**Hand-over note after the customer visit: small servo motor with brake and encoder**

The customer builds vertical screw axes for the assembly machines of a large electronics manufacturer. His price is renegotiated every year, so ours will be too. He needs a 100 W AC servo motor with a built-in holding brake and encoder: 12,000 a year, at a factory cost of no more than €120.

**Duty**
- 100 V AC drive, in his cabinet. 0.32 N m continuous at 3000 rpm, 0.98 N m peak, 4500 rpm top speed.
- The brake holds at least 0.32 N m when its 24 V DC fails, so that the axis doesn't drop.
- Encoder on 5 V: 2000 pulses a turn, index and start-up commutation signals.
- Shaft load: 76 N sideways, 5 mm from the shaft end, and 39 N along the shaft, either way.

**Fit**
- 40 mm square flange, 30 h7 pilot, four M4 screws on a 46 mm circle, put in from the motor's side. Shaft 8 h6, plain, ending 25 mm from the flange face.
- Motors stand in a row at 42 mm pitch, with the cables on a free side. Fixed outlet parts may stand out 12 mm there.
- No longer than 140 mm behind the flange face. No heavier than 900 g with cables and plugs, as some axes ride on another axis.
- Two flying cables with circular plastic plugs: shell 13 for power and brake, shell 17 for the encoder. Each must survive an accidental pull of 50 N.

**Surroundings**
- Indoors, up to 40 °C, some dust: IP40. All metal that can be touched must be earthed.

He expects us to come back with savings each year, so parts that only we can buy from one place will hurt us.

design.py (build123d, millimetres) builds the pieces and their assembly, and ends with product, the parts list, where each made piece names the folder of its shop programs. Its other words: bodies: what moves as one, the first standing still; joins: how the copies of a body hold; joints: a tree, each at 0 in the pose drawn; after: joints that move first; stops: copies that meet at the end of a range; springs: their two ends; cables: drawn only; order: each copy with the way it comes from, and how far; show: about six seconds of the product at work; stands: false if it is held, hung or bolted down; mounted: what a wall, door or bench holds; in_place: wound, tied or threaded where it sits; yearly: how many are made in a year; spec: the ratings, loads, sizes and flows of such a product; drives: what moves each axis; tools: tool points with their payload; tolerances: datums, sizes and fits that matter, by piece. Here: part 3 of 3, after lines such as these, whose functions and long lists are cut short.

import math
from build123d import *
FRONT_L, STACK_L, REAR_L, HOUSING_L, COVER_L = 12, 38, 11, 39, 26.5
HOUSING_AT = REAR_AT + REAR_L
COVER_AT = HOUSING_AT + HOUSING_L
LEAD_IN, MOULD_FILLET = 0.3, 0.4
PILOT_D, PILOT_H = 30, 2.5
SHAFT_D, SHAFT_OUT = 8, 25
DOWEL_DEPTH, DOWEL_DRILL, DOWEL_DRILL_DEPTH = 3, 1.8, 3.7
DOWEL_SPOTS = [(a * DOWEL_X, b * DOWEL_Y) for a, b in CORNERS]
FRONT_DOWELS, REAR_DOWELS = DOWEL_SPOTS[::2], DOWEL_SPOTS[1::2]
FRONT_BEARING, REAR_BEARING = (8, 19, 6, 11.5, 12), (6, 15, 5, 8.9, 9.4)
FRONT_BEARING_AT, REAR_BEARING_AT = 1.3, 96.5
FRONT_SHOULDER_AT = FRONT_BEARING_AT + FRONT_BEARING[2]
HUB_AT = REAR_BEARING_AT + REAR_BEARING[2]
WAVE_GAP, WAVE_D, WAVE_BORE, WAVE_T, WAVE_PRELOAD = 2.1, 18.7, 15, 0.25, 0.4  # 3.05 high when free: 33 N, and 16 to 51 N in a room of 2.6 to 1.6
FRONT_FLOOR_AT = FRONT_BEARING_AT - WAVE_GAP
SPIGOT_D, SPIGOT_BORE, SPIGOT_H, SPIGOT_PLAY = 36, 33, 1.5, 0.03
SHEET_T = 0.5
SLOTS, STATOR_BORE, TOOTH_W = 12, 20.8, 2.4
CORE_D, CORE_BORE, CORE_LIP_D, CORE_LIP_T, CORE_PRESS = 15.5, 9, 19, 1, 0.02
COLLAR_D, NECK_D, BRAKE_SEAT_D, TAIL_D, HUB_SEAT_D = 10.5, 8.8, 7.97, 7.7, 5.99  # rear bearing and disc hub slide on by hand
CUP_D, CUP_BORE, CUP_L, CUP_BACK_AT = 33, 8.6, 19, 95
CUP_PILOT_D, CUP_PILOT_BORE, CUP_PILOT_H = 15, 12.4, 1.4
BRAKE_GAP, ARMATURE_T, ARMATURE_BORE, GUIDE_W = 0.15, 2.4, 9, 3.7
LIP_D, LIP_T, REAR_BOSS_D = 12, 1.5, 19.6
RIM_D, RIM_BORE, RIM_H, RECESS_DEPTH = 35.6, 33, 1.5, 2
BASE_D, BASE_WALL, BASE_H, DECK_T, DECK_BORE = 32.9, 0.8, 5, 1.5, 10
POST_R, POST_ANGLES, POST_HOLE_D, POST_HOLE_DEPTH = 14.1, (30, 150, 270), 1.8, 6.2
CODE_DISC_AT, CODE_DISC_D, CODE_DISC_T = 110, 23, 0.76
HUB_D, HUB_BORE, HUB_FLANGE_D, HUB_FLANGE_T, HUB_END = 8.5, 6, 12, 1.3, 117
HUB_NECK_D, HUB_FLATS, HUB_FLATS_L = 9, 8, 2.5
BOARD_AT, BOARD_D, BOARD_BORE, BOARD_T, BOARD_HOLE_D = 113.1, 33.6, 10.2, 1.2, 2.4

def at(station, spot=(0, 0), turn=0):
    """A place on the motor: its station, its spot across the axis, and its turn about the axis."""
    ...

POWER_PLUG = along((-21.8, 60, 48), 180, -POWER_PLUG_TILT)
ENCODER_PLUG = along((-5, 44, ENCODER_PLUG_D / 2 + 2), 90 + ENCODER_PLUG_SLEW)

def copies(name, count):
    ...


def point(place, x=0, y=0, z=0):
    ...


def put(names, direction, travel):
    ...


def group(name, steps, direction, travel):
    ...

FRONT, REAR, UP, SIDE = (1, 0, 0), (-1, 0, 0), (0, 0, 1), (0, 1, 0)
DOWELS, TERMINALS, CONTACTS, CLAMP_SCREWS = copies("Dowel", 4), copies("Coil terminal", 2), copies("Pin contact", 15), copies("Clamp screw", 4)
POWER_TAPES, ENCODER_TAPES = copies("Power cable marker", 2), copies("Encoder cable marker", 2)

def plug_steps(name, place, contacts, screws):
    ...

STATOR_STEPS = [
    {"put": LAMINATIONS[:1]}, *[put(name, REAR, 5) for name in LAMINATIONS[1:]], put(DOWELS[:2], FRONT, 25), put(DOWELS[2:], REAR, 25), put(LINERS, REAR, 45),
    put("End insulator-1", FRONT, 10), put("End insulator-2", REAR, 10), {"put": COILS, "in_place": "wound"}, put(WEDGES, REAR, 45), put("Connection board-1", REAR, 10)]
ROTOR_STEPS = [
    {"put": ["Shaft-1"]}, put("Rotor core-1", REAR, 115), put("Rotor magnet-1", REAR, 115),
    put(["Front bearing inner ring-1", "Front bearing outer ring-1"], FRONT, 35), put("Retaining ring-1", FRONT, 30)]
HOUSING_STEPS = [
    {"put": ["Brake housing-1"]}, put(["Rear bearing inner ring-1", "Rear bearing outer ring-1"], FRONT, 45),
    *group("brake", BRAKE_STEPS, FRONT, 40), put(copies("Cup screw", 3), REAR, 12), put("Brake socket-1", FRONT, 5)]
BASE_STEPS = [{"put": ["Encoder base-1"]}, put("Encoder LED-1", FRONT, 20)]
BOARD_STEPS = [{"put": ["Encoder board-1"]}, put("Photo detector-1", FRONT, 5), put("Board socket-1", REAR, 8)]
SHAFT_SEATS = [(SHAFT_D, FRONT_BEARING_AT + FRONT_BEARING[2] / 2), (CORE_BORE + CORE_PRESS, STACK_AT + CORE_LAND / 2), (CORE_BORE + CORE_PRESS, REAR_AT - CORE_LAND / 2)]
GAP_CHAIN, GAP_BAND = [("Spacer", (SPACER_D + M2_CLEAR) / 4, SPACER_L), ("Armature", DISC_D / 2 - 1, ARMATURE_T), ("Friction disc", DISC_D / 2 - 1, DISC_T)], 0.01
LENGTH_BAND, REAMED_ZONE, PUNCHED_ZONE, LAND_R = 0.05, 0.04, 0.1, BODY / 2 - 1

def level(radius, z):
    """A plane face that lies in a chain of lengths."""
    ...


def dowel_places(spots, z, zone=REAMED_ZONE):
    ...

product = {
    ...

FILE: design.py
    "order": [
        {"group": "stator", "steps": STATOR_STEPS}, {"put": ["@stator"]},
        *group("front end", [{"put": ["Front bracket-1"]}, put("Wave washer-1", REAR, 15)], FRONT, 15),
        put("Rear bracket-1", REAR, 15), put(copies("Tie screw", 4), FRONT, 60),
        # The phase cores are soldered and potted, and the earth is screwed down, while the rear bracket is still open
        put("Outlet bush-1", SIDE, 12), {"put": ["Power cable-1"], "in_place": "threaded"}, put("Cable ferrule-1", REAR, 15), {"put": ["Board potting-1"], "in_place": "poured"},
        put("Earth lug-1", REAR, 8), put("Toothed washer-1", REAR, 8), put("Earth screw-1", REAR, 8),
        # A fixture guides the rotor by its output end, and holds it clear of the bore until the rear bearing is on
        *group("magnetised rotor", ROTOR_STEPS, REAR, 95), put("Brake hub-1", REAR, 60), put("Set screw-1", UP, 8),
        # With 24 V on its socket the brake is released; the housing slides on by hand, and the shaft is turned until the hub drops into the disc
        *group("brake end", HOUSING_STEPS, REAR, 65), put(copies("Housing screw", 4), REAR, 45), put("Brake plug-1", SIDE, 6),
        *group("light source", BASE_STEPS, REAR, 25), put(copies("Base screw", 2), REAR, 20),
        *group("code wheel", [{"put": ["Disc hub-1"]}, put("Code disc-1", REAR, 8)], REAR, 22),
        # A sleeve on the hub's neck centres the board while it is screwed down
        *group("board", BOARD_STEPS, REAR, 12), put(copies("Board screw", 3), REAR, 10),
        # Phasing: direct current from U to V pulls the released rotor to its pole, and the output end is clamped there.
        # With the board live on a test lead, the hub is turned by its flats to the edge of the U track, and held while the nut is tightened.
        put("Hub washer-1", REAR, 8), put("Hub nut-1", REAR, 8), put("Board plug-1", REAR, 8),
        *group("cover", [{"put": ["End cover-1"]}, put("Grommet-1", SIDE, 8)], REAR, 30),
        # The cable is threaded and tied, and its plug pushed home, before the cover is closed
        {"put": ["Encoder cable-1"], "in_place": "threaded"}, {"put": ["Strain relief tie-1"], "in_place": "tied"}, put(copies("Cover screw", 2), REAR, 35),
        *plug_steps("Encoder plug", ENCODER_PLUG, CONTACTS[6:], CLAMP_SCREWS[2:]),
        put("Outlet block-1", SIDE, 8), put(copies("Outlet screw", 2), SIDE, 15),
        put("Rating label-1", UP, 5),
        {"put": POWER_TAPES + ENCODER_TAPES, "in_place": "wound"},
        *plug_steps("Power plug", POWER_PLUG, CONTACTS[:6], CLAMP_SCREWS[:2]),
        {"put": copies("Cable tie", 2), "in_place": "tied"},
    ],
    "show": [{"move": {"brake": BRAKE_GAP}, "seconds": 0.5}, {"move": {"shaft": 1080}, "seconds": 2}, {"move": {"shaft": 900}, "seconds": 0.8},
             {"move": {"shaft": 0}, "seconds": 2}, {"move": {"brake": 0}, "seconds": 0.5}],
    "tolerances": {
        # Dowel holes and registers centre the stator's bore on the bearings; the levels set the wave washer's room, the brake hub's end and the encoder's gap
        "Front bracket": {"general": "ISO 2768-mK", "datums": [[0, LAND_R, 0], [PILOT_D / 2, 0, -PILOT_H / 2]],
                          "features": [{"at": [PILOT_D / 2, 0, -PILOT_H / 2], "size": "h7"}, *dowel_places(FRONT_DOWELS, FRONT_L - DOWEL_DEPTH / 2),
                                       {"at": [0, 0, FRONT_BEARING_AT + FRONT_BEARING[2] / 2], "size": "H7", "position": 0.03, "ra": 1.6},
                                       level(LAND_R, FRONT_L), level(WAVE_BORE / 2, FRONT_FLOOR_AT)]},
        "Stator lamination": {"datums": [[0, LAND_R, 0], [STATOR_BORE / 2, 0, SHEET_T / 2]], "features": dowel_places(DOWEL_SPOTS, SHEET_T / 2, PUNCHED_ZONE)},
        "Rear bracket": {"general": "ISO 2768-mK", "datums": [[0, -LAND_R, REAR_L], [(SPIGOT_D - SPIGOT_PLAY) / 2, 0, REAR_L + SPIGOT_H / 2]],
                         "features": [{"at": [(SPIGOT_D - SPIGOT_PLAY) / 2, 0, REAR_L + SPIGOT_H / 2], "size": "js7"}, *dowel_places(REAR_DOWELS, DOWEL_DEPTH / 2), level(LAND_R, 0)]},
        "Brake housing": {"general": "ISO 2768-mK", "datums": [[0, -LAND_R, 0], [SPIGOT_D / 2, 0, RECESS_DEPTH / 2]],
                          "features": [{"at": [SPIGOT_D / 2, 0, RECESS_DEPTH / 2], "size": "H7"},
                                       {"at": [0, 0, REAR_BEARING_AT + REAR_BEARING[2] / 2 - HOUSING_AT], "size": "JS7", "position": 0.03, "ra": 1.6},
                                       {"at": [(RIM_D - SPIGOT_PLAY) / 2, 0, HOUSING_L + RIM_H / 2], "size": "h8"},
                                       {"at": [RIM_BORE / 2, 0, HOUSING_L + RIM_H / 2], "size": "H8", "position": 0.05},
                                       level(CUP_D / 2 - 1, CUP_BACK_AT - HOUSING_AT), level(LIP_D / 2 + LEAD_IN, HUB_AT - HOUSING_AT), level(LAND_R, HOUSING_L)]},
        "End cover": {"general": "ISO 2768-mK", "features": [{"at": [RIM_D / 2, 0, RECESS_DEPTH / 2], "size": "H8"}]},
        "Field cup": {"general": "ISO 2768-mK", "datums": [[0, -CUP_D / 2 + 1, CUP_L]],
                      "features": [{"at": [CUP_PILOT_D / 2, 0, CUP_L + CUP_PILOT_H / 2], "size": "h8"}, level(CUP_D / 2 - 1, 0)]},
        "Shaft": {"general": "ISO 2768-fH", "datums": [[0, -(TAIL_D + HUB_SEAT_D) / 4, REAR_BEARING_AT]],
                  "features": [{"at": [SHAFT_D / 2, 0, -SHAFT_OUT / 2], "size": "h6", "ra": 0.8}, {"at": [HUB_SEAT_D / 2, 0, HUB_AT], "size": "h5", "ra": 0.8},
                               *[{"at": [d / 2, 0, station], "size": "js5", "ra": 0.8} for d, station in SHAFT_SEATS], level((SHAFT_D + COLLAR_D) / 4, FRONT_SHOULDER_AT)]},
        "Rotor core": {"datums": [[0, CORE_D / 2, 0], [0, 0, STACK_L / 2]],
                       "features": [{"at": [0, 0, STACK_L / 2], "size": "H6"}, {"at": [CORE_D / 2, 0, STACK_L / 2], "size": "h8", "position": 0.03}]},
        "Disc hub": {"datums": [[0, (HUB_D + HUB_BORE) / 4, 0]],
                     "features": [{"at": [0, 0, HUB_FLATS_L], "size": "H6"}, level((HUB_NECK_D + HUB_FLANGE_D) / 4, CODE_DISC_AT - HUB_AT)]},
        "Encoder base": {"datums": [[0, (BASE_D - BASE_WALL) / 2, 0]], "features": [{"at": [0, -POST_R - POST_HOLE_D, BOARD_AT - COVER_AT], "place": 2 * LENGTH_BAND}]},
        # These three thicknesses set the brake's gap
        **{name: {"datums": [[r, 0, 0]], "features": [{"at": [r, 0, thickness], "place": GAP_BAND}]} for name, r, thickness in GAP_CHAIN},
    },
    "stands": False,
    "mounted": ["Front bracket-1"],
    # 740 g of motor and an estimated 70 g of cables and plugs
    "spec": {"grams": 810, "volts": 100, "watts": 100, "ip": 40, "rpm": 4500, "mates": [["Front bracket-1", "PCD 46"]],
             "loads": [{"on": "Shaft-1", "newtons": 76, "way": [0, 0, -1], "at": point(at(-SHAFT_OUT + 5))},
                       {"on": "Shaft-1", "newtons": 39, "way": REAR, "at": point(at(-SHAFT_OUT))}, {"joint": "shaft", "newton_metres": 0.98}]},
}
